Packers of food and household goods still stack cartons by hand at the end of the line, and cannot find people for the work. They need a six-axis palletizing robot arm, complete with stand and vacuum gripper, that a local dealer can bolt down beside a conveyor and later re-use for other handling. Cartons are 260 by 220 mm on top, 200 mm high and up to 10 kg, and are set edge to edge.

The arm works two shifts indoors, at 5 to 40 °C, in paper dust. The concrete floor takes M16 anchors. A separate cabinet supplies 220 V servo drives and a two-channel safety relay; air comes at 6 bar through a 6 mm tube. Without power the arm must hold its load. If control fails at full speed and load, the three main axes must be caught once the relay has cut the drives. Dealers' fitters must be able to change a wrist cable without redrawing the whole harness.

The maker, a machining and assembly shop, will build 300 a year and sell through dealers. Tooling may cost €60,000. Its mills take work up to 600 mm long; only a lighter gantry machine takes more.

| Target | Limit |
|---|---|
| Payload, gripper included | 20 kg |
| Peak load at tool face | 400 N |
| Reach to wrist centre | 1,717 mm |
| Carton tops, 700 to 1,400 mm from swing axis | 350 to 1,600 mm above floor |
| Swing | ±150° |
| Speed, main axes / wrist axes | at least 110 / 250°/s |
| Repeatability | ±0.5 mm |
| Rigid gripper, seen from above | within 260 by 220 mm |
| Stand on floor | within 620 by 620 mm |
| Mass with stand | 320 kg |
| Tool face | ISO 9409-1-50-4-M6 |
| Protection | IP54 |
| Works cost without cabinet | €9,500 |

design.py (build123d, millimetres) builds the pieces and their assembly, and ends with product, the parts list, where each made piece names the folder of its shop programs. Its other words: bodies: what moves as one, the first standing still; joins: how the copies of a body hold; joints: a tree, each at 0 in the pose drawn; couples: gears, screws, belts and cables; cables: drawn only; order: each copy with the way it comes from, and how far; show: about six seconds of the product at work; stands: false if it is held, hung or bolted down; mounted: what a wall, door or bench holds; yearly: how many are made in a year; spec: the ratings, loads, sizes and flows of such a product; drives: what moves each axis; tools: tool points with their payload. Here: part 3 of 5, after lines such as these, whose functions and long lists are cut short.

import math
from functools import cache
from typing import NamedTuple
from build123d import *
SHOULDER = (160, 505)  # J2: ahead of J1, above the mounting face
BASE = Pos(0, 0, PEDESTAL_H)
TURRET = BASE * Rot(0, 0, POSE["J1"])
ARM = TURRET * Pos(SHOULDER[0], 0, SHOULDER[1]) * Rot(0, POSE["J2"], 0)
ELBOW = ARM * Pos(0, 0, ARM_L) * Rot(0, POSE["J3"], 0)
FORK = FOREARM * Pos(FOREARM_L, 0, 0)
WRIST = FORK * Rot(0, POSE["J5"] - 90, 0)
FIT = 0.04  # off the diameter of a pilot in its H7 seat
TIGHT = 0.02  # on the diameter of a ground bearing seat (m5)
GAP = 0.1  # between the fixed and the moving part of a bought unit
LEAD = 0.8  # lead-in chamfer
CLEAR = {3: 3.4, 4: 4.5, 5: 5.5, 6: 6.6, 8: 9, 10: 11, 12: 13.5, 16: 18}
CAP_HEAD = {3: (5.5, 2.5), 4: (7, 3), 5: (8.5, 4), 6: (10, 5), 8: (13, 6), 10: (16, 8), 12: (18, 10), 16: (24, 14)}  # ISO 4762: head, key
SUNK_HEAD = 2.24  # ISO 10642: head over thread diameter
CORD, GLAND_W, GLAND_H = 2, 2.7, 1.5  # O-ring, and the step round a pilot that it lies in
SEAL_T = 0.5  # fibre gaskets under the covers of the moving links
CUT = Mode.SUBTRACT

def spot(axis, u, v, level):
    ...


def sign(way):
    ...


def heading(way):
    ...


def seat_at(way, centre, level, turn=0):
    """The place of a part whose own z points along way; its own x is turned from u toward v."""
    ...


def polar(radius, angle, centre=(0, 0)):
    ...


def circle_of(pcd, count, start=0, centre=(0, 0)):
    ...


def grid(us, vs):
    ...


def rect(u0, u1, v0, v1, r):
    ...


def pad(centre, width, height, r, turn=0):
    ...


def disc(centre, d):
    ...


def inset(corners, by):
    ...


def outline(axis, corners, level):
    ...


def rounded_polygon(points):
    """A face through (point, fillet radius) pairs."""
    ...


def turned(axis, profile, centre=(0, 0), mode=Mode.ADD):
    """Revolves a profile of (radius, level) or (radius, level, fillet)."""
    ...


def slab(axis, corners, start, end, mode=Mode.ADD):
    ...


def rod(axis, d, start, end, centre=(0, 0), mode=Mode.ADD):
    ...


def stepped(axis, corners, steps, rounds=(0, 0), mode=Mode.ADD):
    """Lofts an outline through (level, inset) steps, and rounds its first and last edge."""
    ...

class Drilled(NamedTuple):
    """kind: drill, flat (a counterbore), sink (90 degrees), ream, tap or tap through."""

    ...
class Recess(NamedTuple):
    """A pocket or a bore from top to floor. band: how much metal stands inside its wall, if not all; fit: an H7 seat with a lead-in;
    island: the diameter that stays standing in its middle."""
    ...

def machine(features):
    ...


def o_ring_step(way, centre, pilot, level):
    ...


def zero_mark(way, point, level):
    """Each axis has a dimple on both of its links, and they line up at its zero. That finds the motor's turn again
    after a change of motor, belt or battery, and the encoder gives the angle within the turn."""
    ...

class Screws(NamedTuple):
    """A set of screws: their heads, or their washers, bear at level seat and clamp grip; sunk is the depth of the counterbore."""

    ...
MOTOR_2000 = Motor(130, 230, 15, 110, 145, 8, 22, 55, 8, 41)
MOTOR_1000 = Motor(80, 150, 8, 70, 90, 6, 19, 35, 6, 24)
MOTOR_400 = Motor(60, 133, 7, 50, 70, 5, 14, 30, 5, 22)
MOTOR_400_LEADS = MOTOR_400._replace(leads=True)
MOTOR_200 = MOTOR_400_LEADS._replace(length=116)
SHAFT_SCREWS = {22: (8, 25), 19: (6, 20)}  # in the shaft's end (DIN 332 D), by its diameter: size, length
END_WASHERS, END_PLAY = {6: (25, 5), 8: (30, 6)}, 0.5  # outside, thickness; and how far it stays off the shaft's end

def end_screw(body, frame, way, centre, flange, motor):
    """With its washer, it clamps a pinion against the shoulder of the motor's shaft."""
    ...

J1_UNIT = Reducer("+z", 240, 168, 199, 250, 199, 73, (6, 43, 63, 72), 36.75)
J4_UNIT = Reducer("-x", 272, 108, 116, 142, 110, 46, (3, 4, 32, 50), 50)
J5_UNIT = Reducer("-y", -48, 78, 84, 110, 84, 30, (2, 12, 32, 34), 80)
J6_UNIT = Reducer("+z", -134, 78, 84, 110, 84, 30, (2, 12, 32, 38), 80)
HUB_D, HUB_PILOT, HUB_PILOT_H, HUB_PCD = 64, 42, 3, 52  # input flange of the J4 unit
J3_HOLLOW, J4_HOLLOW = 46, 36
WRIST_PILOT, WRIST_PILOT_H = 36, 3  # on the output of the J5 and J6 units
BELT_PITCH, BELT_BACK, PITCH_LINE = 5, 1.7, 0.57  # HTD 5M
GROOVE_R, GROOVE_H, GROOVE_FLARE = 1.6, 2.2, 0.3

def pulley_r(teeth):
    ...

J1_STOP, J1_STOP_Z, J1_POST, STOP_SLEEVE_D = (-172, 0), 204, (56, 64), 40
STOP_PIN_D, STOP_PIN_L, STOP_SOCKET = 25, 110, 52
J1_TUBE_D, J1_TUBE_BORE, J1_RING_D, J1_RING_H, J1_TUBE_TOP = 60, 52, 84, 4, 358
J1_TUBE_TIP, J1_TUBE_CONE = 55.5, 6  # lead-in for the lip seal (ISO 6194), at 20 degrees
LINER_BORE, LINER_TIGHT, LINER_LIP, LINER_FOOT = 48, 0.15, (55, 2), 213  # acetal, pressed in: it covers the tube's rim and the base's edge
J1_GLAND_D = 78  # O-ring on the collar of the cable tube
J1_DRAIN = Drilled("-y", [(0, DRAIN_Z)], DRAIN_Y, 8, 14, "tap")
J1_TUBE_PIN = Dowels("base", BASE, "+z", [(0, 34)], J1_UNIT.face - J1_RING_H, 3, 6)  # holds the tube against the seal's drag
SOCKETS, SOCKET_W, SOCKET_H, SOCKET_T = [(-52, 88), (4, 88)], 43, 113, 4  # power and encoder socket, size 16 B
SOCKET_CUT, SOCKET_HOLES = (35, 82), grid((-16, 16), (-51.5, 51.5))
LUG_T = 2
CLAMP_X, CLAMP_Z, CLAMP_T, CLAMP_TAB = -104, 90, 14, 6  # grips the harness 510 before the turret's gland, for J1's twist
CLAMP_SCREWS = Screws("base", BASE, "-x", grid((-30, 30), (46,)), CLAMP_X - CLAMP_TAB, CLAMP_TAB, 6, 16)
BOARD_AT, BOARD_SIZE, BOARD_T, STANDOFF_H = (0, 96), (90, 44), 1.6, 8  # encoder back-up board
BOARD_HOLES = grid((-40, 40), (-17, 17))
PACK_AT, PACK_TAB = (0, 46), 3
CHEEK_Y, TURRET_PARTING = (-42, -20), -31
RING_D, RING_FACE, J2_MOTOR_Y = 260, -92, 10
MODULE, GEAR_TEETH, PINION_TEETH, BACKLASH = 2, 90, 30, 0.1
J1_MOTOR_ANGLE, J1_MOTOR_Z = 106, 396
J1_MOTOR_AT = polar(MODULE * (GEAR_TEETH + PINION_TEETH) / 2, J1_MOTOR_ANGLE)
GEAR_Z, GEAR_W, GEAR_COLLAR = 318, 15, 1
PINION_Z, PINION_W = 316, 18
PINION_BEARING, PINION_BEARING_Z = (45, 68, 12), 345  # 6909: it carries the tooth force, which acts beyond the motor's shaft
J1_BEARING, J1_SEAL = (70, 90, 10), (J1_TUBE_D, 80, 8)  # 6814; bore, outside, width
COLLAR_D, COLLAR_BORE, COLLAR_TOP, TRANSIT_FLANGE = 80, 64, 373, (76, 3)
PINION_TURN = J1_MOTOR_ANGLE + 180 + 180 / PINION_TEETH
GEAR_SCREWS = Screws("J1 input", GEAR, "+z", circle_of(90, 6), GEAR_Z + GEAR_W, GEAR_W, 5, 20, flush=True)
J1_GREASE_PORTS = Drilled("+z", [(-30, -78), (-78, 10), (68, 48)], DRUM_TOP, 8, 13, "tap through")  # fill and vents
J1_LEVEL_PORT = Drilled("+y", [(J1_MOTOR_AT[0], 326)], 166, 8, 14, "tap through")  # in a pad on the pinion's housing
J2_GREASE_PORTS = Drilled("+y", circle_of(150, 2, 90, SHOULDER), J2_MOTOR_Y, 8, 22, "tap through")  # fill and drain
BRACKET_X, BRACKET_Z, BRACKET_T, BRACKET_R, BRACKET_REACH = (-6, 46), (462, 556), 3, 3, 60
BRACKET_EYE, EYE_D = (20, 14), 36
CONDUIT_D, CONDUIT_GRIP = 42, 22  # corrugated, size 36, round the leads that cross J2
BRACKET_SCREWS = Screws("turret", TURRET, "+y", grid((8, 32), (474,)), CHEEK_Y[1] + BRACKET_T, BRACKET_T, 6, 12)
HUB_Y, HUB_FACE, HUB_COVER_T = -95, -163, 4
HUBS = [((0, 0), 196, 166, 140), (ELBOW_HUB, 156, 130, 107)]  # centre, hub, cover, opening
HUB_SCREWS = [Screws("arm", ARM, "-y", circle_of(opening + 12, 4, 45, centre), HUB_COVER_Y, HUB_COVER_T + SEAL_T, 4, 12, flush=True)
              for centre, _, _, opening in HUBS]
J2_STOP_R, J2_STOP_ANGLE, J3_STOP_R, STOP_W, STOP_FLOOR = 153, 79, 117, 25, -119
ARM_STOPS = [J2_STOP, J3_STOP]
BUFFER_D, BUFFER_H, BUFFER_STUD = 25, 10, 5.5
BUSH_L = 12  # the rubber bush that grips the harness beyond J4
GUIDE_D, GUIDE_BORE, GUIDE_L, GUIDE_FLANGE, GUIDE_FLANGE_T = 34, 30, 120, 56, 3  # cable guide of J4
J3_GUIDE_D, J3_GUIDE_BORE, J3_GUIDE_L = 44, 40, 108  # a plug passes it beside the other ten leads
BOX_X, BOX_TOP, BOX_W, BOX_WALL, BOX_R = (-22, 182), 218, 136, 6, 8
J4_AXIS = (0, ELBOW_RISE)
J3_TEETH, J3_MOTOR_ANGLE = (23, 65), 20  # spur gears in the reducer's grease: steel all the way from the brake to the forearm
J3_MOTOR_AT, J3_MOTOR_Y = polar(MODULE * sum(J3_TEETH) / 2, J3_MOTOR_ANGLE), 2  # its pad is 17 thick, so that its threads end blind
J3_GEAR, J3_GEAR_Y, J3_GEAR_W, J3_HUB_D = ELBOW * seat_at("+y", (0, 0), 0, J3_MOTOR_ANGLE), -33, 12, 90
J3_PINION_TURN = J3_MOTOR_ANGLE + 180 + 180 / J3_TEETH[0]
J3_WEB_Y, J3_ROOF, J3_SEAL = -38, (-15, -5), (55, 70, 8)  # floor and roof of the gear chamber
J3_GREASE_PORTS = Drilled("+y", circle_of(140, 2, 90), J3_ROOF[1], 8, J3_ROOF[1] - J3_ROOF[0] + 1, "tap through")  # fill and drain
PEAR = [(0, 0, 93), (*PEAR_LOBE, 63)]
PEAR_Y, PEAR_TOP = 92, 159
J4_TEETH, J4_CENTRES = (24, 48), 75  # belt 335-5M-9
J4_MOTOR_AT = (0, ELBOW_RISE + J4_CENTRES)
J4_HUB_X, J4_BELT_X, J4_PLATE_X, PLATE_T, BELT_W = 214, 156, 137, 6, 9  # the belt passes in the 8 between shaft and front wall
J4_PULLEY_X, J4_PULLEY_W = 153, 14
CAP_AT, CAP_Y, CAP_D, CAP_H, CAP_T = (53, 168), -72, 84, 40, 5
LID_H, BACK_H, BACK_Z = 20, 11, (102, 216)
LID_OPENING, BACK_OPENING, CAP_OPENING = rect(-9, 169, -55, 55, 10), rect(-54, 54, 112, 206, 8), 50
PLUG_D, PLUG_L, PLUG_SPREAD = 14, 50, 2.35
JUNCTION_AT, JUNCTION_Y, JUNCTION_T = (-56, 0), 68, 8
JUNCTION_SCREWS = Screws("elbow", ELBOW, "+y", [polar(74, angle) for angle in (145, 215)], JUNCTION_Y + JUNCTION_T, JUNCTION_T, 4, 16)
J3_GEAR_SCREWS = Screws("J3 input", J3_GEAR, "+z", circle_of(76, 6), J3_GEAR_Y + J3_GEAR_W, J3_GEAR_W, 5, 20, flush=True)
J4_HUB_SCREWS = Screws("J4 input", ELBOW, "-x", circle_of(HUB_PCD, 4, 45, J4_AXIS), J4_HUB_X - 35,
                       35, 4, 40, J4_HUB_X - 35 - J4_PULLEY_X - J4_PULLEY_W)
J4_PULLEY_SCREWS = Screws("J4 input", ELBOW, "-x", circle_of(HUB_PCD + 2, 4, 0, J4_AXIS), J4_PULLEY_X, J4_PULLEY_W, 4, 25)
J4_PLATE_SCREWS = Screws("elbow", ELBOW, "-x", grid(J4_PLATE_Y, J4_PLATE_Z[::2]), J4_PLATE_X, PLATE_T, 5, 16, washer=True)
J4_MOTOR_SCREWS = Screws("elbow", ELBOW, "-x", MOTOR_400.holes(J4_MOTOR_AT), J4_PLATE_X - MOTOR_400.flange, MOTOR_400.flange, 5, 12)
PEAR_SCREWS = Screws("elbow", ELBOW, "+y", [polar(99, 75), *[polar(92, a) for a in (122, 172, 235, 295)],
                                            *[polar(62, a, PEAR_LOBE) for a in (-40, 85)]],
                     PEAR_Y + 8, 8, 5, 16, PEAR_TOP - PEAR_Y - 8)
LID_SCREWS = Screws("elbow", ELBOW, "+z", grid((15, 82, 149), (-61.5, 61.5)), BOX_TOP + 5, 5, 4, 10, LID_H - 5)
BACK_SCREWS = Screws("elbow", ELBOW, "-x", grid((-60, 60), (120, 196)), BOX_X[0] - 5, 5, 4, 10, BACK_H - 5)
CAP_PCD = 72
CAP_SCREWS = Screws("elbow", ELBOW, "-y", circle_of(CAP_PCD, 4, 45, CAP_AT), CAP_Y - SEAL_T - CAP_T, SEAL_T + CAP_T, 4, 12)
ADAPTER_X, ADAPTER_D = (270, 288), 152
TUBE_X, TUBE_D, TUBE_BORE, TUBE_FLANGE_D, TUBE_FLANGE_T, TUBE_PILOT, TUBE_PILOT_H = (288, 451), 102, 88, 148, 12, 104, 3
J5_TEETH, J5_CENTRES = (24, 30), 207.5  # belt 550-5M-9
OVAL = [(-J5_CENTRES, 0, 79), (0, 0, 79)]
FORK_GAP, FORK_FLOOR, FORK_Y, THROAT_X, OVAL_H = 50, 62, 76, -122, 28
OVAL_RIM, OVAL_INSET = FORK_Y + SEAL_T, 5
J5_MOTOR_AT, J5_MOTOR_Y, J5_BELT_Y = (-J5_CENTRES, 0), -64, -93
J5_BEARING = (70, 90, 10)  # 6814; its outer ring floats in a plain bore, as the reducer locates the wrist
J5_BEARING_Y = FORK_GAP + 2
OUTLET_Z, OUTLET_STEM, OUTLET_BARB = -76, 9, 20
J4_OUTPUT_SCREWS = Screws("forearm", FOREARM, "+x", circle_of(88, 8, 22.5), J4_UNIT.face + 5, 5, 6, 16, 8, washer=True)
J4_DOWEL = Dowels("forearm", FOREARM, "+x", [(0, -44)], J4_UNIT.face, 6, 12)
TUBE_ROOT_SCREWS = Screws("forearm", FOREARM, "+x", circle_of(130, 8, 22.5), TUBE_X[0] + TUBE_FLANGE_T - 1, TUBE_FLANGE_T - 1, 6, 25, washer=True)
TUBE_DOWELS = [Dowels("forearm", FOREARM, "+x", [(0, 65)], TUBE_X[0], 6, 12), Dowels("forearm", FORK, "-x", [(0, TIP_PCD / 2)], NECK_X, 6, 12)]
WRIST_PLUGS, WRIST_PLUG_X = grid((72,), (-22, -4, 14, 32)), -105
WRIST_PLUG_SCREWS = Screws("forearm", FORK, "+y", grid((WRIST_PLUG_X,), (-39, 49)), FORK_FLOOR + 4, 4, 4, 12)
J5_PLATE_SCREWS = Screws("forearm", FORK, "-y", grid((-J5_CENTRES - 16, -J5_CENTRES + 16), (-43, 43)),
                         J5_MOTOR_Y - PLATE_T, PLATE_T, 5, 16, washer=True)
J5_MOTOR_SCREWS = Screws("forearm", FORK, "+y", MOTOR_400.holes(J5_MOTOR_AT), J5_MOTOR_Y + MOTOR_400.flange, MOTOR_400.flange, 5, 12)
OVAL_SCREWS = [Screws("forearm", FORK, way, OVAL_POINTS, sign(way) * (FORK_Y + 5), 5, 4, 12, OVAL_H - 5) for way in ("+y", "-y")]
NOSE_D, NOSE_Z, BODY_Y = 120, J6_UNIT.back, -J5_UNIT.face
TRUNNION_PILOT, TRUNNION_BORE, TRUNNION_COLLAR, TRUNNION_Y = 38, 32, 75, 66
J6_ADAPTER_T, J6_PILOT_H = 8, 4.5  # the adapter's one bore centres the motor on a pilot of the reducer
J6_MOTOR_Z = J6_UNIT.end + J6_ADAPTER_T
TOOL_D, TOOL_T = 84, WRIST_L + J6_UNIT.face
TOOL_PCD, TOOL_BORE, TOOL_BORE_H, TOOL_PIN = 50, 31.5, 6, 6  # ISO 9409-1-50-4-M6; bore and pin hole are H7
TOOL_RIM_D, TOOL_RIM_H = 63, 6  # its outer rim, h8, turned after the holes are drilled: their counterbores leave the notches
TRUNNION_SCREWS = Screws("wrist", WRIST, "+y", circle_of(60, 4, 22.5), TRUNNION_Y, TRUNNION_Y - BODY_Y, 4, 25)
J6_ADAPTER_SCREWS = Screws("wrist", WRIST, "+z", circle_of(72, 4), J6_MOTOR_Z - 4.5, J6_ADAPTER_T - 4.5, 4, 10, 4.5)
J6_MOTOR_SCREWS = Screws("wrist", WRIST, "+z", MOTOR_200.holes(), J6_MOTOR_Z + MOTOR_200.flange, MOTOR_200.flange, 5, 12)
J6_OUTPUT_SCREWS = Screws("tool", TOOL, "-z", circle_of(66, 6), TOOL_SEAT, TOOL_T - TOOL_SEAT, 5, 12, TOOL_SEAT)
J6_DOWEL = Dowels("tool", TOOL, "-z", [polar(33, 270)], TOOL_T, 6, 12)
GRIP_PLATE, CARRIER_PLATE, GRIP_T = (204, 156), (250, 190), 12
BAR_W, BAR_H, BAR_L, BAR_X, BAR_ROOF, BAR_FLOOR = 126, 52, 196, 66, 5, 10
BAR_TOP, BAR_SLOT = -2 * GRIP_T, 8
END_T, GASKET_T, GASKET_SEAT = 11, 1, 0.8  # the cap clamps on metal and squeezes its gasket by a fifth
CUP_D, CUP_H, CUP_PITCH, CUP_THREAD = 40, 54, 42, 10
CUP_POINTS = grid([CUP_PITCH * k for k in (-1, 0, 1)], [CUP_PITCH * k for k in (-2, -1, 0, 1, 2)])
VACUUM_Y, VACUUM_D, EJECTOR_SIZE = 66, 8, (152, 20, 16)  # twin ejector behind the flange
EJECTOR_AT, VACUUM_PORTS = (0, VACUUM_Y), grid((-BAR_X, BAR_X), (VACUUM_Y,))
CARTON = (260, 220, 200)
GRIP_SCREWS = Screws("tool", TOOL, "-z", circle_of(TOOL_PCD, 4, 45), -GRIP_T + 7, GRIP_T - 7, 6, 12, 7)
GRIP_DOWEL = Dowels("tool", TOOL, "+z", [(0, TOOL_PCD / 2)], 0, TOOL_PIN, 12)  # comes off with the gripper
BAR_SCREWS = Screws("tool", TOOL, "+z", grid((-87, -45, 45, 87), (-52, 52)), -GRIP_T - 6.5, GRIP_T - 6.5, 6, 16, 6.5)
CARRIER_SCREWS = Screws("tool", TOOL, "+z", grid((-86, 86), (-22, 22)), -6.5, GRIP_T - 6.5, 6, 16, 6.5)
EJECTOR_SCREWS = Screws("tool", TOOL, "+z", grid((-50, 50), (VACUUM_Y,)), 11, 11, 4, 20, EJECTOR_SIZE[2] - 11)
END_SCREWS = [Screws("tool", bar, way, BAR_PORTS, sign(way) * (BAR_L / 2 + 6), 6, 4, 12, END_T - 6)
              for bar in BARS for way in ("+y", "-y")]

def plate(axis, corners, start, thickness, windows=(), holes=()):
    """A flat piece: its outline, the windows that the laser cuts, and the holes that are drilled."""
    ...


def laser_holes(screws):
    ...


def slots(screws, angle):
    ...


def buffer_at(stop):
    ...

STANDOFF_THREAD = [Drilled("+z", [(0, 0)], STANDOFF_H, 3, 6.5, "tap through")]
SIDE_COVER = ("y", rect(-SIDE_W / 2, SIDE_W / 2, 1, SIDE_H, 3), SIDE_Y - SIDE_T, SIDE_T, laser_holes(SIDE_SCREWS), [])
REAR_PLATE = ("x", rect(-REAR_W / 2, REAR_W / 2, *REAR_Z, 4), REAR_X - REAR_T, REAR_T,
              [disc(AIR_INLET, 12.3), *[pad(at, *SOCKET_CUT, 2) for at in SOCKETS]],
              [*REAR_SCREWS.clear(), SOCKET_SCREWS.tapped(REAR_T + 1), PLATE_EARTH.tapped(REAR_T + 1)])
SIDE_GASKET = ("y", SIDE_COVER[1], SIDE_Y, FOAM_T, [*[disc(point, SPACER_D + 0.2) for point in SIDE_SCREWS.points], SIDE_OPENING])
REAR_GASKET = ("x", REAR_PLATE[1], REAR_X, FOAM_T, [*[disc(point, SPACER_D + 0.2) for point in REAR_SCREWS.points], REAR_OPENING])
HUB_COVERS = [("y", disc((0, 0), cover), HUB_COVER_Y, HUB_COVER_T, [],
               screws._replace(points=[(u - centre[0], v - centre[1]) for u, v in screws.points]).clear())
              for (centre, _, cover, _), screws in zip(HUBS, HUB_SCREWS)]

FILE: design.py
J4_PLATE = ("x", pad(J4_MOTOR_AT, 108, 62, 5), J4_PLATE_X, PLATE_T,
            [*slots(J4_PLATE_SCREWS, 90), disc(J4_MOTOR_AT, MOTOR_400.pilot + 0.3)], [J4_MOTOR_SCREWS.tapped(PLATE_T + 1)])
J5_PLATE = ("y", [(-J5_CENTRES + a, b, 8) for a, b in ((-19, -44), (19, -44), (27, -24), (27, 24), (19, 44), (-19, 44),
                                                       (-27, 24), (-27, -24))],
            J5_MOTOR_Y - PLATE_T, PLATE_T, [*slots(J5_PLATE_SCREWS, 0), disc(J5_MOTOR_AT, MOTOR_400.pilot + 0.3)],
            [J5_MOTOR_SCREWS.tapped(PLATE_T + 1)])
END_GASKET = ("y", pad((0, 0), 104, 48, 6), BAR_L / 2 + GASKET_SEAT - GASKET_T, GASKET_T, [rect(-47, 47, -15, 20, 3)])


class Gasket(NamedTuple):
    """Fibre sheet from level on, with the holes of a set of screws; ear: the diameter of the lobes round them, where they need any."""

    axis: str
    corners: list
    level: float
    opening: list
    screws: Screws
    ear: float = 0


GASKETS = {
    "Shoulder hub gasket": Gasket("y", disc(HUBS[0][0], HUBS[0][2]), HUB_FACE - SEAL_T, disc(HUBS[0][0], HUBS[0][3]), HUB_SCREWS[0]),
    "Elbow hub gasket": Gasket("y", disc(HUBS[1][0], HUBS[1][2]), HUB_FACE - SEAL_T, disc(HUBS[1][0], HUBS[1][3]), HUB_SCREWS[1]),
    "J3 cover gasket": Gasket("y", inset(PEAR, 2), PEAR_Y, inset(PEAR, 9), PEAR_SCREWS, 16),
    "Lid gasket": Gasket("z", rect(*BOX_X, -BOX_W / 2, BOX_W / 2, 17), BOX_TOP, LID_OPENING, LID_SCREWS),
    "Back gasket": Gasket("x", rect(-67, 67, *BACK_Z, 14), BOX_X[0] - SEAL_T, BACK_OPENING, BACK_SCREWS),
    "Cap gasket": Gasket("y", disc(CAP_AT, CAP_D), CAP_Y - SEAL_T, disc(CAP_AT, CAP_OPENING), CAP_SCREWS),
    "Oval gasket": Gasket("y", inset(OVAL, OVAL_INSET), FORK_Y, inset(OVAL, 20), OVAL_SCREWS[0]),
}


def cover_gasket(name):
    axis, corners, level, opening, screws, ear = GASKETS[name]
    with BuildPart() as gasket:
        for shape in [corners, *[disc(point, ear) for point in screws.points if ear]]:
            slab(axis, shape, level, level + SEAL_T)
        for window in [opening, *laser_holes(screws)]:
            slab(axis, window, level, level + SEAL_T, CUT)
    return gasket.part


def make_shoulder_hub_gasket():
    return cover_gasket("Shoulder hub gasket")


def make_elbow_hub_gasket():
    return cover_gasket("Elbow hub gasket")


def make_j3_cover_gasket():
    return cover_gasket("J3 cover gasket")


def make_lid_gasket():
    return cover_gasket("Lid gasket")


def make_back_gasket():
    return cover_gasket("Back gasket")


def make_cap_gasket():
    return cover_gasket("Cap gasket")


def make_oval_gasket():
    return cover_gasket("Oval gasket")


def make_side_gasket():
    return plate(*SIDE_GASKET)


def make_rear_gasket():
    return plate(*REAR_GASKET)


def make_side_cover():
    return plate(*SIDE_COVER)


def make_connector_plate():
    return plate(*REAR_PLATE)


def make_shoulder_hub_cover():
    return plate(*HUB_COVERS[0])


def make_elbow_hub_cover():
    return plate(*HUB_COVERS[1])


def make_j4_motor_plate():
    return plate(*J4_PLATE)


def make_j5_motor_plate():
    return plate(*J5_PLATE)


def make_end_gasket():
    return plate(*END_GASKET)

def make_harness_bracket():
    y, (foot, top) = CHEEK_Y[1], BRACKET_Z
    section = [(y, foot, 0), (y + BRACKET_T, foot, 0), (y + BRACKET_T, top - BRACKET_T, BRACKET_R), (y + BRACKET_REACH, top - BRACKET_T, 0),
               (y + BRACKET_REACH, top, 0), (y, top, BRACKET_R + BRACKET_T)]
    with BuildPart() as bracket:
        extrude(rounded_polygon([(Vector(BRACKET_X[0], y, z), r) for y, z, r in section]), BRACKET_X[1] - BRACKET_X[0], (1, 0, 0))
        rod("z", EYE_D, top - BRACKET_T, top, BRACKET_EYE, CUT)
        machine(BRACKET_SCREWS.clear())
    return bracket.part


def make_battery_board():
    with BuildPart() as board:
        with BuildSketch():
            Rectangle(*BOARD_SIZE)
            with Locations(*BOARD_HOLES):
                Circle(3.2 / 2, mode=CUT)
        extrude(amount=BOARD_T)
    return board.part


# ================================================================ turned pieces
# A section lists the outside and the bore as (diameter, from, to), at rising levels.
class Section(NamedTuple):
    axis: str
    outside: list
    bore: list
    edge: float = 0.5
    cone: tuple = ()  # a lead-in at the upper end of the outside: its smallest diameter, its length

    def side(self, steps, way):
        """The contour along the steps, with every outside corner chamfered; way is 1 outside and -1 in the bore."""
        points = []
        for k, (d, start, end) in enumerate(steps):
            r = d / 2
            for level, other, toward in ((start, k - 1, 1), (end, k + 1, -1)):
                proud = not 0 <= other < len(steps) or way * (d - steps[other][0]) > 2 * self.edge
                points += [(r - way * self.edge, level), (r, level + toward * self.edge)][::toward] if proud else [(r, level)]
        if self.cone and way > 0:
            points[-2:] = [(r, end - self.cone[1]), (self.cone[0] / 2, end)]
        return points

    def profile(self):
        return self.side(self.outside, 1) + self.side(self.bore, -1)[::-1]


def turning(section, holes=(), centre=(0, 0)):
    with BuildPart() as piece:
        turned(section.axis, section.profile(), centre)
        machine(holes)
    return piece.part


J1_TUBE_L, J1_COLLAR_H = J1_TUBE_TOP - J1_UNIT.face + J1_RING_H, 2 * J1_RING_H - GAP
J1_GLAND_Z = 2 * J1_RING_H - GLAND_H
J1_CABLE_TUBE = Section("z", [(J1_RING_D - FIT, 0, J1_GLAND_Z), (J1_GLAND_D, J1_GLAND_Z, J1_COLLAR_H), (J1_TUBE_D, J1_COLLAR_H, J1_TUBE_L)],
                        [(J1_TUBE_BORE, 0, J1_TUBE_L)], cone=(J1_TUBE_TIP, J1_TUBE_CONE))
LINER_L = J1_TUBE_TOP - LINER_FOOT
J1_LINER = Section("z", [(J1_TUBE_BORE + LINER_TIGHT, 0, LINER_L), (LINER_LIP[0], LINER_L, LINER_L + LINER_LIP[1])],
                   [(LINER_BORE, 0, LINER_L + LINER_LIP[1])], 0.6)
J1_TUBE_HOLES = [J1_TUBE_PIN._replace(level=0).slipped()]
CABLE_GUIDE, J3_CABLE_GUIDE = (
    Section("z", [(GUIDE_FLANGE - FIT, 0, GUIDE_FLANGE_T - GAP), (d, GUIDE_FLANGE_T - GAP, length)], [(bore, 0, length)])
    for d, bore, length in ((GUIDE_D, GUIDE_BORE, GUIDE_L), (J3_GUIDE_D, J3_GUIDE_BORE, J3_GUIDE_L)))
J4_ADAPTER = Section("x", [(ADAPTER_D, ADAPTER_X[0], ADAPTER_X[1] - 5), (ADAPTER_D - 4, ADAPTER_X[1] - 5, ADAPTER_X[1])],
                     [(J4_UNIT.output_d, ADAPTER_X[0], J4_UNIT.face), (GUIDE_BORE + 4, J4_UNIT.face, ADAPTER_X[1] - TUBE_PILOT_H),
                      (TUBE_PILOT, ADAPTER_X[1] - TUBE_PILOT_H, ADAPTER_X[1])], LEAD)
J4_ADAPTER_HOLES = [*J4_OUTPUT_SCREWS.clear(), TUBE_ROOT_SCREWS.tapped(ADAPTER_X[1] - ADAPTER_X[0]), TUBE_DOWELS[0].pressed(),
                    J4_DOWEL.slotted(J4_DOWEL.through(ADAPTER_X[1] - TUBE_PILOT_H - J4_UNIT.face), (0, 0))]
J4_ADAPTER_MARK = zero_mark("+z", (ADAPTER_X[0] + 6, 0), ADAPTER_D / 2)
TRUNNION = Section("y", [(TRUNNION_PILOT - FIT, BODY_Y - 4, BODY_Y), (J5_BEARING[0] + TIGHT, BODY_Y, J5_BEARING_Y + J5_BEARING[2]),
                         (TRUNNION_COLLAR, J5_BEARING_Y + J5_BEARING[2], TRUNNION_Y)], [(TRUNNION_BORE, BODY_Y - 4, TRUNNION_Y)], LEAD)
J6_ADAPTER = Section("z", [(J6_UNIT.spigot_d - 1, J6_UNIT.end, J6_MOTOR_Z)], [(MOTOR_200.pilot, J6_UNIT.end, J6_MOTOR_Z)])
J6_ADAPTER_HOLES = [*J6_ADAPTER_SCREWS.clear(), J6_MOTOR_SCREWS.tapped(J6_ADAPTER_T + 1)]
TOOL_FLANGE = Section("z", [(TOOL_RIM_D - FIT, 0, TOOL_RIM_H), (TOOL_D, TOOL_RIM_H, TOOL_T)],
                      [(TOOL_BORE, 0, TOOL_BORE_H), (24, TOOL_BORE_H, TOOL_T - WRIST_PILOT_H - 0.5),
                       (WRIST_PILOT, TOOL_T - WRIST_PILOT_H - 0.5, TOOL_T)])
TOOL_FLANGE_HOLES = [*J6_OUTPUT_SCREWS.clear(), GRIP_SCREWS.tapped(TOOL_T + 1), GRIP_DOWEL.slipped()._replace(d=TOOL_PIN), J6_DOWEL.through(TOOL_T)]
TOOL_FLANGE_MARK = zero_mark("+x", (0, TOOL_T - 4), TOOL_D / 2)
CENTRING_RING = Section("z", [(TOOL_BORE - FIT, -5, 5)], [(24, -5, 5)])
GEAR_BLANK = Section("z", [(MODULE * (GEAR_TEETH + 2), 0, GEAR_W), (J1_BEARING[0] + 6, GEAR_W, GEAR_W + GEAR_COLLAR)],
                     [(J1_BEARING[0] + TIGHT + 0.03, 0, GEAR_W + GEAR_COLLAR)])
GEAR_HOLES = GEAR_SCREWS._replace(seat=GEAR_SCREWS.seat - GEAR_Z).clear()
# A pinion stands from z = 0 at its free end up to the shoulder of the motor's shaft
PINION_L = J1_MOTOR_Z - MOTOR_2000.shoulder - PINION_Z
PINION_SEAT = J1_MOTOR_Z - MOTOR_2000.shaft_l - END_PLAY - PINION_Z  # of its end washer
PINION_JOURNAL = PINION_BEARING_Z - PINION_Z, PINION_BEARING_Z + PINION_BEARING[2] + 1 - PINION_Z
PINION_BLANK = Section("z", [(MODULE * (PINION_TEETH + 2), 0, PINION_W), (PINION_BEARING[0] + 5, PINION_W, PINION_JOURNAL[0]),
                             (PINION_BEARING[0] + TIGHT, *PINION_JOURNAL), (PINION_BEARING[0] - 2, PINION_JOURNAL[1], PINION_L)],
                       [(END_WASHERS[8][0] + 2, 0, PINION_SEAT), (MOTOR_2000.shaft, PINION_SEAT, PINION_L)])
J3_PINION_Y = J3_MOTOR_Y - MOTOR_1000.shaft_l - END_PLAY
J3_PINION_L, J3_PINION_W = J3_MOTOR_Y - MOTOR_1000.shoulder - J3_PINION_Y, J3_GEAR_Y + J3_GEAR_W + 1 - J3_PINION_Y
J3_PINION_BLANK = Section("z", [(MODULE * (J3_TEETH[0] + 2), 0, J3_PINION_W), (34, J3_PINION_W, J3_PINION_L)], [(MOTOR_1000.shaft, 0, J3_PINION_L)])
J3_GEAR_BLANK = Section("z", [(MODULE * (J3_TEETH[1] + 2), 0, J3_GEAR_W)], [(J3_SEAL[0], 0, J3_GEAR_W)])
J3_GEAR_HOLES = J3_GEAR_SCREWS._replace(seat=J3_GEAR_W).clear()
J4_PULLEY_HUB = Section("x", [(HUB_PILOT - FIT, J4_PULLEY_X + 4, J4_PULLEY_X + J4_PULLEY_W), (HUB_D, J4_PULLEY_X + J4_PULLEY_W, J4_HUB_X)],
                        [(J4_HOLLOW, J4_PULLEY_X + 4, J4_HUB_X - HUB_PILOT_H - 0.5), (HUB_PILOT, J4_HUB_X - HUB_PILOT_H - 0.5, J4_HUB_X)])
J4_HUB_HOLES = [*J4_HUB_SCREWS.clear(), J4_PULLEY_SCREWS.tapped()]
CAP_OUTSIDE = [(CAP_D / 2, 0), (CAP_D / 2, CAP_T - 1), (CAP_D / 2 - 1, CAP_T), (31, CAP_T), (27, CAP_H - 5), (22, CAP_H), (0, CAP_H)]
CAP_BORE, CAP_DEPTH = 44, CAP_H - 5
CAP_HOLES = Screws("elbow", ELBOW, "+z", circle_of(CAP_PCD, 4, 45), CAP_T, CAP_T, 4, 12).clear()


def make_j1_cable_tube():
    return turning(J1_CABLE_TUBE, J1_TUBE_HOLES)


def make_j1_cable_liner():
    return turning(J1_LINER)


def make_cable_guide():
    return turning(CABLE_GUIDE)


def make_j3_cable_guide():
    return turning(J3_CABLE_GUIDE)


def make_j4_adapter():
    return turning(J4_ADAPTER, [*J4_ADAPTER_HOLES, J4_ADAPTER_MARK])


def make_j4_pulley_hub():
    return turning(J4_PULLEY_HUB, J4_HUB_HOLES, J4_AXIS)


def make_trunnion():
    return turning(TRUNNION, TRUNNION_SCREWS.clear())


def make_j6_motor_adapter():
    return turning(J6_ADAPTER, J6_ADAPTER_HOLES)


def make_tool_flange():
    return turning(TOOL_FLANGE, [*TOOL_FLANGE_HOLES, TOOL_FLANGE_MARK])


def make_centring_ring():
    return turning(CENTRING_RING)


def make_outlet_cap():
    with BuildPart() as cap:
        turned("z", [(CAP_BORE / 2, 0), *CAP_OUTSIDE, (0, CAP_DEPTH), (CAP_BORE / 2, CAP_DEPTH)])
        machine(CAP_HOLES)
    return cap.part


def gear_outline(teeth):
    """Involute teeth of 20 degrees, one centred on +x; the tips run out past the blank."""
    pitch = MODULE * teeth / 2
    base, root, tip = pitch * math.cos(math.radians(20)), pitch - 1.25 * MODULE, pitch + MODULE + 0.2
    involute = lambda r: math.tan(a := math.acos(min(base / r, 1))) - a
    half = lambda r: math.degrees((math.pi * MODULE / 2 - BACKLASH) / (2 * pitch) + involute(pitch) - involute(r))
    corners = []
    for k in range(teeth):
        for side, radii in ((-1, (root, pitch, tip)), (1, (tip, pitch, root))):
            corners.append([polar(r, 360 * k / teeth + side * half(r)) for r in radii])
    flanks = [Edge.make_three_point_arc(*flank) for flank in corners]
    lands = [Edge.make_line(a[2], b[0]) for a, b in zip(corners, corners[1:] + corners[:1])]
    return Face(Wire([edge for pair in zip(flanks, lands) for edge in pair]))


def keyway(motor, start, end, axis="z", centre=(0, 0)):
    u, v = centre
    slab(axis, rect(u, u + motor.keyway_top, v - motor.key / 2, v + motor.key / 2, 0), start, end, CUT)


def spur_gear(teeth, blank, holes=(), motor=None):
    length = blank.outside[-1][2]
    with BuildPart() as gear:
        extrude(gear_outline(teeth), length, (0, 0, 1))
        turned("z", blank.profile(), mode=Mode.INTERSECT)
        if motor:
            keyway(motor, 0, length)
        machine(holes)
    return gear.part


def make_centre_gear():
    return spur_gear(GEAR_TEETH, GEAR_BLANK, GEAR_HOLES)


def make_j1_pinion():
    return spur_gear(PINION_TEETH, PINION_BLANK, motor=MOTOR_2000)


def make_j3_gear():
    return spur_gear(J3_TEETH[1], J3_GEAR_BLANK, J3_GEAR_HOLES)


def make_j3_pinion():
    return spur_gear(J3_TEETH[0], J3_PINION_BLANK, motor=MOTOR_1000)


# ================================================================ gripper
GRIP_OUTLINE, CARRIER_OUTLINE = pad((0, 0), *GRIP_PLATE, 16), pad((0, 0), *CARRIER_PLATE, 6)
END_OUTLINE, END_Y = pad((0, 0), BAR_W, BAR_H, 5), BAR_L / 2
VACUUM_SEALS = [o_ring_step("+z", point, VACUUM_D, level)._replace(band=0) for level in (0, -GRIP_T, BAR_TOP) for point in VACUUM_PORTS]
GRIP_CUTS = [Recess("+z", disc((0, 0), TOOL_BORE), 0, -5, fit=True), GRIP_DOWEL.pressed(),
             *CARRIER_SCREWS.clear(), EJECTOR_SCREWS.tapped(GRIP_T + 1),
             Drilled("+z", VACUUM_PORTS, 0, VACUUM_D, GRIP_T + 1), *VACUUM_SEALS[:2], *GRIP_SCREWS.clear()]
CARRIER_CUTS = [*BAR_SCREWS.clear(), CARRIER_SCREWS.tapped(GRIP_T + 1), Drilled("+z", VACUUM_PORTS, -GRIP_T, VACUUM_D, GRIP_T + 1),
                *VACUUM_SEALS[2:4]]
CARRIER_BLANK = ("z", CARRIER_OUTLINE, BAR_TOP, GRIP_T, [pad((0, 0), 136, 76, 12)])
BAR_OUTLINE = pad((0, 0), BAR_W, BAR_H, 4)
# The section has two ribs under its roof, so that the screws' holes stay out of the vacuum
BAR_SIDE = [(45, BAR_FLOOR - BAR_H / 2 + 3, 3), *[(x, BAR_H / 2 - BAR_ROOF - down, r)
                                                  for x, down, r in ((45, 3, 3), (30, 3, 3), (24, 11, -3), (18, 11, -3), (12, 3, 3))]]
BAR_HOLLOWS = [BAR_SIDE + [(-x, z, r) for x, z, r in reversed(BAR_SIDE)], *[pad((x, 0), 7, 24, 3) for x in (-56.5, 56.5)]]
BAR_SLOTS = [pad((x, 0), 12, BAR_SLOT, 0) for x in (-BAR_W / 2, BAR_W / 2)]  # the mouths of the T-slot in each side
BAR_PORT = (0, VACUUM_Y)
BAR_CUTS = [BAR_SCREWS.tapped()._replace(points=[(u - BAR_X, v) for u, v in BAR_SCREWS.points if u > 0], top=BAR_H / 2),
            Drilled("+z", [BAR_PORT], BAR_H / 2, VACUUM_D, BAR_ROOF + 1), o_ring_step("+z", BAR_PORT, VACUUM_D, BAR_H / 2)._replace(band=0),
            Drilled("-z", CUP_POINTS, -BAR_H / 2, CUP_THREAD, BAR_FLOOR + 1, "tap through"),
            *[screws.tapped() for screws in END_SCREWS[:2]]]
END_CUTS = [*END_SCREWS[0].clear(), Recess("-y", inset(END_GASKET[1], -0.3), END_Y, END_Y + GASKET_SEAT)]


def make_gripper_plate():
    return plate("z", GRIP_OUTLINE, -GRIP_T, GRIP_T, holes=GRIP_CUTS)


def make_carrier_plate():
    return plate(*CARRIER_BLANK, CARRIER_CUTS)


def make_vacuum_bar():
    return plate("y", BAR_OUTLINE, -BAR_L / 2, BAR_L, BAR_HOLLOWS + BAR_SLOTS, BAR_CUTS)


def make_end_cap():
    return plate("y", END_OUTLINE, END_Y, END_T, holes=END_CUTS)


# ================================================================ bought units
def make_motor_case(motor):
    """AC servo with brake and absolute encoder; the flange face is z = 0 and the shaft points to -z."""
    half, stack, pilot_h = motor.frame / 2, motor.length - motor.cap, motor.pilot_h
    with BuildPart() as case:
        slab("z", pad((0, 0), motor.frame, motor.frame, motor.frame / 12), 0, stack)
        for point in motor.holes():  # room for the screws and their key
            slab("z", pad(tuple(1.25 * c for c in point), *[motor.pcd * 0.177 + 2 * motor.screw] * 2, motor.screw * 0.9),
                 motor.flange, stack, CUT)
        if motor.frame > 100:  # seams of the two end bells, grooves between them, and the heads of the tie screws
            bells = motor.flange + 10, stack - 18
            for level in bells:
                add(plate("z", pad((0, 0), motor.frame + 2, motor.frame + 2, 1), level - 0.75, 1.5,
                          [pad((0, 0), motor.frame - 2, motor.frame - 2, 10)]), mode=CUT)
            for side, along in grid((0, 90, 180, 270), (-36, -29, 29, 36)):
                slab("z", pad(polar(along, side + 90, polar(half, side)), 4, 3.5, 0, side), *bells, CUT)
            for point in circle_of(117, 4, 45):
                rod("z", 8.5, stack, stack + 5, point)
                rod("z", 4, stack + 2, stack + 5, point, CUT)
        turned("z", [(0, stack), (half * 0.82, stack), (half * 0.78, motor.length, 3), (0, motor.length)])
        turned("z", [(0, -pilot_h), (motor.pilot / 2 - 0.5, -pilot_h), (motor.pilot / 2 - FIT / 2, 0.5 - pilot_h),
                     (motor.pilot / 2 - FIT / 2, 0), (0, 0)])
        for across, along, height, d in motor.plugs():
            slab("x", pad((across, along), d + 2, d + 2, 2), half * 0.6, half + (height if motor.leads else 3))
            if not motor.leads:
                rod("x", d, half, half + height, (across, along))
        machine([Drilled("+z", motor.holes(), motor.flange, CLEAR[motor.screw], motor.flange + 0.1, "flat")])
        turned("z", rotor_profile(motor, GAP / 2), mode=CUT)
    return case.part


def rotor_profile(motor, room=0.0):
    r, core = motor.shaft / 2 + room, motor.frame / 4 + room
    return [(0, -motor.shaft_l), (r - 0.5, -motor.shaft_l), (r, 0.5 - motor.shaft_l), (r, -motor.shoulder), (r + 3, -motor.shoulder),
            (r + 3, 20 - room), (core, 20 - room), (core, motor.length / 2 + room), (0, motor.length / 2 + room)]


def shaft_end(motor):
    return [end_screw("", None, "-z", (0, 0), 0, motor).tapped()] if motor.shaft in SHAFT_SCREWS else []


def make_motor_rotor(motor):
    with BuildPart() as rotor:
        turned("z", rotor_profile(motor))
        slab("z", rect(0, motor.key_top, -motor.key / 2, motor.key / 2, 0), 2 - motor.shaft_l, -12)
        machine(shaft_end(motor))
    return rotor.part


def make_end_washer(size):
    """Its countersunk face is z = 0."""
    outside, thickness = END_WASHERS[size]
    return plate("z", disc((0, 0), outside), -thickness, thickness, holes=Screws("", None, "+z", [(0, 0)], 0, thickness, size, 0, flush=True).clear())


def along(unit, profile):
    return [(r, unit.level(length)) for r, length in profile]


def main_bearing(unit, room):
    """The output's rim, which the unit's own main bearing holds in the case."""
    r, end = unit.output_d / 2 + room, unit.lengths[3]
    inner = min(r, unit.spigot_d / 2 - 16 + room)
    return [(r, unit.lengths[0]), (r, end * 0.35 - room), (r + 2, end * 0.35 - room), (r + 2, end * 0.5 + room),
            (inner, end * 0.5 + room), (inner, end - 8 + room)]


def make_reducer_case(unit, centre, holes, motor_pilot=0):
    lip, front, back, end = unit.lengths
    body, flange, spigot = (unit.body_d - FIT) / 2, unit.flange_d / 2, (unit.spigot_d - FIT) / 2
    rim, core = main_bearing(unit, GAP), unit.core_d / 2
    with BuildPart() as case:
        turned(unit.way, along(unit, [(body, lip), (body, front), (flange, front), (flange, back), (spigot, back),
                                      (spigot, end - 0.5), (spigot - 0.5, end),
                                      (core, end), (core, end - 4), (core + 4, end - 4), (core + 4, end - 8 + GAP), *rim[::-1]]), centre)
        if motor_pilot:
            r, top = (motor_pilot - FIT) / 2, end + J6_PILOT_H
            turned(unit.way, along(unit, [(core, end), (r, end), (r, top - 0.5), (r - 0.5, top), (core, top)]), centre)
        machine(holes)
    return case.part


def make_reducer_output(unit, centre, bore, holes):
    """bore: (diameter, to) from the output face inward, up to where the input begins."""
    core, start, hollow = unit.core_d / 2, 0, []
    for d, to in bore:
        hollow, start = hollow + [(d / 2, start), (d / 2, to)], to
    with BuildPart() as output:
        turned(unit.way, along(unit, [(unit.output_d / 2 - FIT / 2, 0), *main_bearing(unit, -FIT / 2)[1:],
                                      (core, unit.lengths[3] - 8 - FIT / 2), (core, start), *hollow[::-1]]), centre)
        if unit.flange_d == J5_UNIT.flange_d:
            rod(unit.way, WRIST_PILOT - FIT, unit.face, unit.level(-WRIST_PILOT_H), centre)
        machine(holes)
    return output.part


def input_collar(unit, bore, centre):
    end, r = unit.lengths[3], unit.core_d / 2 + 4 - GAP
    turned(unit.way, along(unit, [(bore / 2, end - 8 + GAP), (r, end - 8 + GAP), (r, end - 4 - GAP), (bore / 2, end - 4 - GAP)]), centre)


def make_hollow_input(unit, centre, start, bore, hub_d, hub_level, holes, spigot=None):
    core, hub = unit.core_d / 2 - GAP, abs(hub_level - unit.face)
    tail = [(spigot[0] / 2, hub), (spigot[0] / 2, hub + spigot[1]), (bore / 2, hub + spigot[1])] if spigot else [(bore / 2, hub)]
    with BuildPart() as shaft:
        turned(unit.way, along(unit, [(bore / 2, start + GAP), (core, start + GAP), (core, unit.lengths[3] + GAP),
                                      (hub_d / 2, unit.lengths[3] + GAP),
                                      (hub_d / 2, hub), *tail]), centre)
        input_collar(unit, bore + 2, centre)
        machine(holes)
    return shaft.part


def make_keyed_input(unit, centre, start, motor, motor_face):
    """The input gear or wave generator, bored for the motor's shaft."""
    mouth, floor = motor_face - sign(unit.way) * 10, motor_face - sign(unit.way) * (motor.shaft_l + 1)
    with BuildPart() as shaft:
        rod(unit.way, unit.core_d - 2 * GAP, unit.level(start + GAP), mouth, centre)
        input_collar(unit, 0, centre)
        rod(unit.way, motor.shaft, mouth, floor, centre, CUT)
        keyway(motor, mouth, floor, unit.way, centre)
    return shaft.part


def make_j5_input():
    u = J5_UNIT
    with BuildPart() as shaft:
        rod("y", u.core_d - 2 * GAP, u.level(12 + GAP), u.end + 4)
        input_collar(u, 0, (0, 0))
        rod("y", MOTOR_400.shaft, u.end + 4, J5_BELT_Y - 1)
        slab("y", rect(0, MOTOR_400.key_top, -MOTOR_400.key / 2, MOTOR_400.key / 2, 0), u.end + 4, J5_BELT_Y)
    return shaft.part


def set_screw_hole(teeth, width):
    return Drilled("+x", [(0, width / 2 + 1.5)], pulley_r(teeth), 4, pulley_r(teeth) - 8, "tap through")


def belt_grooves(axis, teeth, start, end, centre=(0, 0)):
    """HTD 5M: round roots and flared flanks; the tips' radii are left off"""
    r = pulley_r(teeth)
    grooves = [[(*polar(radius, 360 * (k + 0.5) / teeth, centre), size)
                for radius, size in ((r - GROOVE_H + GROOVE_R, GROOVE_R), (r + 1, GROOVE_R + GROOVE_FLARE))] for k in range(teeth)]
    extrude([outline(axis, groove, start) for groove in grooves], end - start, spot(axis, 0, 0, 1), mode=CUT)


def make_keyed_pulley(teeth, width, motor, flanged=True):
    """With a keyway and a set screw over the key; the belt runs from z = 1.5, and slides on over the pulley that has no flanges."""
    r = pulley_r(teeth)
    with BuildPart() as pulley:
        rod("z", 2 * r, 0, width + 3)
        belt_grooves("z", teeth, 0, width + 3)
        for z in (0, width + 2) if flanged else ():
            rod("z", 2 * r + 5, z, z + 1)
        rod("z", motor.shaft, 0, width + 3, mode=CUT)
        keyway(motor, 0, width + 3)
        machine([set_screw_hole(teeth, width)])
    return pulley.part


def make_j4_driven_pulley():
    faces = J4_PULLEY_X, J4_PULLEY_X + J4_PULLEY_W
    with BuildPart() as pulley:
        rod("x", 2 * pulley_r(J4_TEETH[1]), *faces, J4_AXIS)
        belt_grooves("x", J4_TEETH[1], *faces, J4_AXIS)
        rod("x", HUB_PILOT, *faces, J4_AXIS, CUT)
        machine(J4_PULLEY_SCREWS.clear())
    return pulley.part


def make_belt(axis, teeth, centres, start, width):
    wheels = [(*centre, pulley_r(count) + 0.02) for centre, count in zip(centres, teeth)]
    return plate(axis, inset(wheels, -BELT_BACK), start, width, [wheels])


def make_bearing_ring(sizes, outer):
    bore, outside, width = sizes
    ring, race = (outside - bore) / 4 - 1.5, (outside + bore) / 4
    with BuildPart() as part:
        if outer:
            turned("z", [(outside / 2, 0), (outside / 2, width), (outside / 2 - ring + 0.5, width),
                         (outside / 2 - ring + 0.5, width - 1), (race, width - 1), (race, width * 0.7),
                         (race - 1, width * 0.7), (race - 1, width * 0.3), (race, width * 0.3), (race, 1),
                         (outside / 2 - ring + 0.5, 1), (outside / 2 - ring + 0.5, 0)])
        else:
            lip, c = race - GAP / 2, GAP / 2
            turned("z", [(bore / 2, 0), (bore / 2 + ring, 0), (bore / 2 + ring, 1), (lip, 1), (lip, width * 0.3 - c),
                         (lip - 1, width * 0.3 - c), (lip - 1, width * 0.7 + c),
                         (lip, width * 0.7 + c), (lip, width - 1), (bore / 2 + ring, width - 1),
                         (bore / 2 + ring, width), (bore / 2, width)])
    return part.part


def make_lip_seal(shaft, outside, width):
    with BuildPart() as seal:
        turned("z", [(outside / 2 + 0.12, 0), (outside / 2 + 0.12, width), (shaft / 2 + 1.5, width), (shaft / 2, 2),
                     (shaft / 2 + 3, 2), (shaft / 2 + 3, width - 2),
                     (outside / 2 - 2, width - 2), (outside / 2 - 2, 0)])
    return seal.part


def make_o_ring(bore):
    with BuildPart() as ring:
        Torus((bore + CORD) / 2, CORD / 2)
    return ring.part


def make_screw(size, length, flush):
    head, key = CAP_HEAD[size]
    r, tip = size / 2, [(0, -length), (size / 2 - 0.4, -length), (size / 2, 0.4 - length)]
    top = 0 if flush else size
    with BuildPart() as screw:
        if flush:
            turned("z", [*tip, (r, r - SUNK_HEAD * r), (SUNK_HEAD * r, 0), (0, 0)])
        else:
            turned("z", [*tip, (r, 0), (head / 2, 0), (head / 2, 0.9 * size), (head / 2 - 0.1 * size, size), (0, size)])
        with BuildSketch(Plane.XY.offset(top)):
            RegularPolygon((key - 0.5 * flush) / 2, 6, major_radius=False)
        extrude(amount=-0.5 * size, mode=CUT)
    return screw.part


def make_set_screw(size, length):
    with BuildPart() as screw:
        rod("z", size, 0, -length)
        with BuildSketch():
            RegularPolygon(size / 4, 6, major_radius=False)
        extrude(amount=-size / 2, mode=CUT)
    return screw.part


def make_dowel(d, length):
    with BuildPart() as pin:
        turned("z", [(0, 0), (0.4 * d, 0), (d / 2, 0.1 * d), (d / 2, length - 0.1 * d), (0.4 * d, length), (0, length)])
    return pin.part


def make_nut(size, flats, height):
    with BuildPart() as nut:
        with BuildSketch():
            RegularPolygon(flats / 2, 6, major_radius=False)
            Circle(size / 2, mode=CUT)
        extrude(amount=height)
    return nut.part


def make_washer(bore, outside, thickness):
    return plate("z", disc((0, 0), outside), 0, thickness, [disc((0, 0), bore)])


def make_standoff():
    return plate("z", disc((0, 0), 6), 0, STANDOFF_H, holes=STANDOFF_THREAD)


def make_earth_lug():
    """Angled ring terminal with its captive serrated washer."""
    with BuildPart() as lug:
        slab("z", [(0, 0, 6), (7.5, 0, 2.2)], 0, LUG_T)
        rod("z", 4, LUG_T, 10, (7.5, 0))
        rod("z", 6.4, 0, LUG_T, mode=CUT)
    return lug.part


def make_buffer():
    """Urethane on a steel disc with a stud, which points to -z."""
    with BuildPart() as buffer:
        turned("z", [(0, -BUFFER_STUD), (3, -BUFFER_STUD), (3, 0), (BUFFER_D / 2, 0), (BUFFER_D / 2, BUFFER_H, 2), (0, BUFFER_H)])
    return buffer.part


def make_stop_sleeve():
    return plate("z", disc((0, 0), STOP_SLEEVE_D), 0, STOP_PIN_L - STOP_SOCKET, [disc((0, 0), STOP_PIN_D - 0.4)])


def make_blanking_plug(holes):
    r = holes.d / 2
    with BuildPart() as plug:
        turned("z", [(0, -8), (r - 0.5, -8), (r + 0.2, -7), (r + 0.2, 0), (r + 1.5, 0), (r + 1.5, 1.5, 1), (0, 1.5)])
    return plug.part


SIGNAL_CONTACTS = [(3, grid(range(-12, 13, 8), range(-36, 37, 8)))]  # diameter, places
POWER_CONTACTS = [(6, grid((-6, 6), (-35, -26, -15, -6))), (3.5, grid(range(-12, 13, 8), (6, 14))),
                  (2.5, grid(range(-12, 13, 5), (25, 31, 37))[:17])]


def make_socket(contacts):
    """Heavy-duty panel socket, size 16 B; the panel's face is z = 0."""
    with BuildPart() as socket:
        slab("z", pad((0, 0), SOCKET_W, SOCKET_H, 4), 0, SOCKET_T)
        slab("z", pad((0, 0), 38, 90, 4), SOCKET_T, 11)
        slab("z", pad((0, 0), SOCKET_CUT[0] - 1, SOCKET_CUT[1] - 1, 2), 0, -24)
        slab("z", pad((0, 0), 33, 85, 2), 11, 2, CUT)
        machine([Drilled("+z", SOCKET_HOLES, SOCKET_T, CLEAR[4], SOCKET_T + 1), *[Drilled("+z", points, 2, d, 8, "flat") for d, points in contacts]])
    return socket.part


def make_fitting(thread, stem, bore, barb=0):
    """A push-in fitting or a round socket; its thread, and its hose barb if it has one, point to -z."""
    with BuildPart() as fitting:
        with BuildSketch():
            RegularPolygon(thread * 0.7 - 0.6, 6, major_radius=False)
        extrude(amount=7)
        rod("z", thread + 1, 7, 12)
        rod("z", thread, 0, -stem)
        if barb:
            rod("z", bore + 1.5, -stem, -stem - barb)
        rod("z", bore, 12, -stem - barb, mode=CUT)
    return fitting.part


def make_signal_socket():
    """M8 with five contacts (IEC 61076-2-104), potted round its lead."""
    with BuildPart() as socket:
        add(make_fitting(8, OUTLET_STEM, 5.4))
        rod("z", 6, -OUTLET_STEM, 12)
        machine([Drilled("+z", circle_of(3.6, 5), 12, 1, 5, "flat")])
    return socket.part


def lead_holes(leads, start, end):
    for d, lie in leads:
        rod("z", d, start, end, lie, CUT)


def make_grommet(hole, wall, leads, way):
    """Split, with a hole that grips each lead, and a cuff for the conduit on the side way; the wall stands from z = 0."""
    r, cuff = hole / 2, CONDUIT_D / 2
    profile = [(0, 3), (cuff, 3), (cuff, 3 + CONDUIT_GRIP), (cuff + 3.5, 3 + CONDUIT_GRIP, 1), (cuff + 3.5, 0),
               (r, 0), (r, -wall), (r + 2, -wall), (r, -wall - 3), (0, -wall - 3)]
    with BuildPart() as grommet:
        turned("z", [(radius, wall + z if way > 0 else -z, *rest) for radius, z, *rest in profile])
        lead_holes(leads, -3, wall + 3)
    return grommet.part

def make_harness_clamp():
    """Split, with a rubber insert that grips each lead."""
    with BuildPart() as clamp:
        slab("x", [*[(*point, 8) for point in CLAMP_SCREWS.points], (0, CLAMP_Z, 30)], CLAMP_X - CLAMP_TAB, CLAMP_X)
        rod("x", 60, CLAMP_X - CLAMP_T, CLAMP_X, (0, CLAMP_Z))
        for d, (y, z) in LEADS.values():
            rod("x", d, CLAMP_X - CLAMP_T, CLAMP_X, (y, CLAMP_Z + z), CUT)
        machine(CLAMP_SCREWS.clear())
    return clamp.part


def make_cable_bush(bore, leads):
    with BuildPart() as bush:
        rod("z", bore + 0.6, 0, BUSH_L)
        lead_holes(leads, 0, BUSH_L)
    return bush.part


def make_turret_gland():
    """Split rubber between two plates, whose screws spread it against the bore and round each lead; its flange lies on z = 0."""
    with BuildPart() as gland:
        rod("z", COLLAR_BORE + 0.6, -BUSH_L, 0)
        stepped("z", disc((0, 0), TRANSIT_FLANGE[0]), [(0, 0), (TRANSIT_FLANGE[1], 1)])
        lead_holes(LEADS.values(), -BUSH_L, TRANSIT_FLANGE[1])
    return gland.part


def plug_pair(axis, at, middle):
    """A slim in-line plug, latched in its keyed socket."""
    turned(axis, [(0, middle - PLUG_L / 2), (4.5, middle - PLUG_L / 2), (PLUG_D / 2, middle - PLUG_L / 2 + 8),
                  (PLUG_D / 2, middle + PLUG_L / 2 - 8), (4.5, middle + PLUG_L / 2), (0, middle + PLUG_L / 2)], at)


def make_junction():
    upper, lower = ((*point, 6) for point in JUNCTION_SCREWS.points)
    with BuildPart() as junction:
        slab("y", [upper, (*JUNCTION_AT, 25), lower, (*JUNCTION_AT, 25)], JUNCTION_Y, JUNCTION_Y + JUNCTION_T)
        for _, (u, v) in FOREARM_LEADS.values():
            at = (ELBOW.inverse() * STATIONS[AT_JUNCTION] * Pos(u * PLUG_SPREAD, v * PLUG_SPREAD)).position
            plug_pair("y", (at.X, at.Z), JUNCTION_Y + JUNCTION_T / 2)
        machine(JUNCTION_SCREWS.clear())
    return junction.part


def make_wrist_connector():
    (y, low), *_, (_, high) = WRIST_PLUGS
    with BuildPart() as connector:
        slab("y", [(*point, 6) for point in WRIST_PLUG_SCREWS.points], FORK_FLOOR, WRIST_PLUG_SCREWS.seat)
        slab("x", rect(FORK_FLOOR + 1, y + 9, low - 10, high + 10, 2), WRIST_PLUG_X - 5, WRIST_PLUG_X + 5)
        for at in WRIST_PLUGS:
            plug_pair("x", at, WRIST_PLUG_X)
        machine(WRIST_PLUG_SCREWS.clear())
    return connector.part


def make_battery_pack():
    with BuildPart() as pack:
        slab("z", pad((0, 0), 90, 34, 4), 0, PACK_TAB)
        slab("z", pad((0, 0), 62, 34, 4), PACK_TAB, 19)
        machine([Drilled("+z", grid((-40, 40), (0,)), PACK_TAB, CLEAR[3], PACK_TAB + 1)])
    return pack.part


def make_ejector():
    length, width, height = EJECTOR_SIZE
    with BuildPart() as ejector:
        slab("z", pad(EJECTOR_AT, length, width, 2), 0, height)
        for x, d in ((-12, 11), (12, 9)):  # air inlet and M8 plug
            rod("y", d, EJECTOR_AT[1], EJECTOR_AT[1] + width / 2 + 8, (x, height / 2))
        rod("y", 4, VACUUM_Y, VACUUM_Y + 30, (-12, height / 2), CUT)
        rod("x", 3, -BAR_X, BAR_X, (VACUUM_Y + 5, 6), CUT)
        machine([*EJECTOR_SCREWS.clear(), Drilled("-z", VACUUM_PORTS, 0, VACUUM_D, height / 2 + 2)])
    return ejector.part


def make_suction_cup():
    """Two and a half bellows on a threaded stem with a flow restrictor; z = 0 bears on the bar."""
    r = CUP_D / 2
    folds = [(9, -8), (r - 1, -15), (12, -23), (r - 1, -31), (12, -39), (r - 1, -46), (14, -50), (r, -CUP_H)]
    with BuildPart() as cup:
        turned("z", [(1.5, BAR_FLOOR), (CUP_THREAD / 2, BAR_FLOOR), (CUP_THREAD / 2, 0), (8, 0), (8, -8), *folds,
                     *[(x - 2.5, z) for x, z in folds[:0:-1]], (1.5, -10)])
    return cup.part


def make_carton():
    with BuildPart() as carton:
        Box(*CARTON, align=(Align.CENTER, Align.CENTER, Align.MAX))
    return carton.part


# ================================================================ where the pieces stand
def xyz(frame, point=(0, 0, 0)):
    return [round(c, 3) for c in (frame * Pos(*point)).position]


def toward(frame, way):
    way = heading(way) if isinstance(way, str) else Vector(way).normalized()
    return [round(c, 6) for c in (frame * Pos(way)).position - frame.position]


def shaft_seat(frame, way, centre, level, turn=0):
    """A motor's or a pulley's place; turn says where its plugs or its key point."""
    return frame * seat_at(way, centre, level, turn)


CORNERS = [Rot(0, 0, 90 * k) for k in range(4)]
MOTORS = {  # catalogue sizes, place, turn of the plugs, turn of the key
    "J1": (MOTOR_2000, (TURRET, "+z", J1_MOTOR_AT, J1_MOTOR_Z), 90, PINION_TURN),
    "J2": (MOTOR_2000, (TURRET, "+y", SHOULDER, J2_MOTOR_Y), 90, 0),
    "J3": (MOTOR_1000, (ELBOW, "+y", J3_MOTOR_AT, J3_MOTOR_Y), 180, J3_PINION_TURN),
    "J4": (MOTOR_400, (ELBOW, "-x", J4_MOTOR_AT, J4_PLATE_X), 180, 90),
    "J5": (MOTOR_400_LEADS, (FORK, "+y", J5_MOTOR_AT, J5_MOTOR_Y), 0, 180),
    "J6": (MOTOR_200, (WRIST, "+z", (0, 0), J6_MOTOR_Z), 90, 0),
}
CASE = {axis: shaft_seat(*seat, plugs) for axis, (_, seat, plugs, _) in MOTORS.items()}
ROTOR = {axis: shaft_seat(*seat, key) for axis, (_, seat, _, key) in MOTORS.items()}
PINION = shaft_seat(TURRET, "+z", J1_MOTOR_AT, PINION_Z, PINION_TURN)
J3_PINION = shaft_seat(ELBOW, "+y", J3_MOTOR_AT, J3_PINION_Y, J3_PINION_TURN)
PULLEYS = {  # teeth, belt width, shaft, place
    "Motor pulley-1": (J4_TEETH[0], BELT_W, MOTOR_400, shaft_seat(ELBOW, "+x", J4_MOTOR_AT, J4_BELT_X - 1.5, 90)),
    "Motor pulley-2": (J5_TEETH[0], BELT_W, MOTOR_400, shaft_seat(FORK, "+y", J5_MOTOR_AT, J5_BELT_Y - 1.5, 180)),
    "J5 driven pulley": (J5_TEETH[1], BELT_W, MOTOR_400, shaft_seat(FORK, "+y", (0, 0), J5_BELT_Y - 1.5)),
}
SET_SCREW_L = 6
SET_SCREWS = [place * seat_at("+x", (0, width / 2 + 1.5), motor.key_top + SET_SCREW_L)
              for _, width, motor, place in PULLEYS.values()]
SQUEEZED = GLAND_H / 2
GREASE_PLUGS = [frame * seat_at(ports.way, point, ports.top)
                for frame, ports in ((TURRET, J1_GREASE_PORTS), (TURRET, J1_LEVEL_PORT), (TURRET, J2_GREASE_PORTS), (BASE, J1_DRAIN), (ELBOW, J3_GREASE_PORTS))
                for point in ports.points]
STOPS = [ARM * seat_at("+y", stop.place, STOP_FLOOR, stop.turn) for stop in ARM_STOPS]
BUFFERS = [place * seat_at(way, buffer_at(stop), sign(way) * stop.horn / 2) for stop, place in zip(ARM_STOPS, STOPS) for way in ("+x", "-x")]
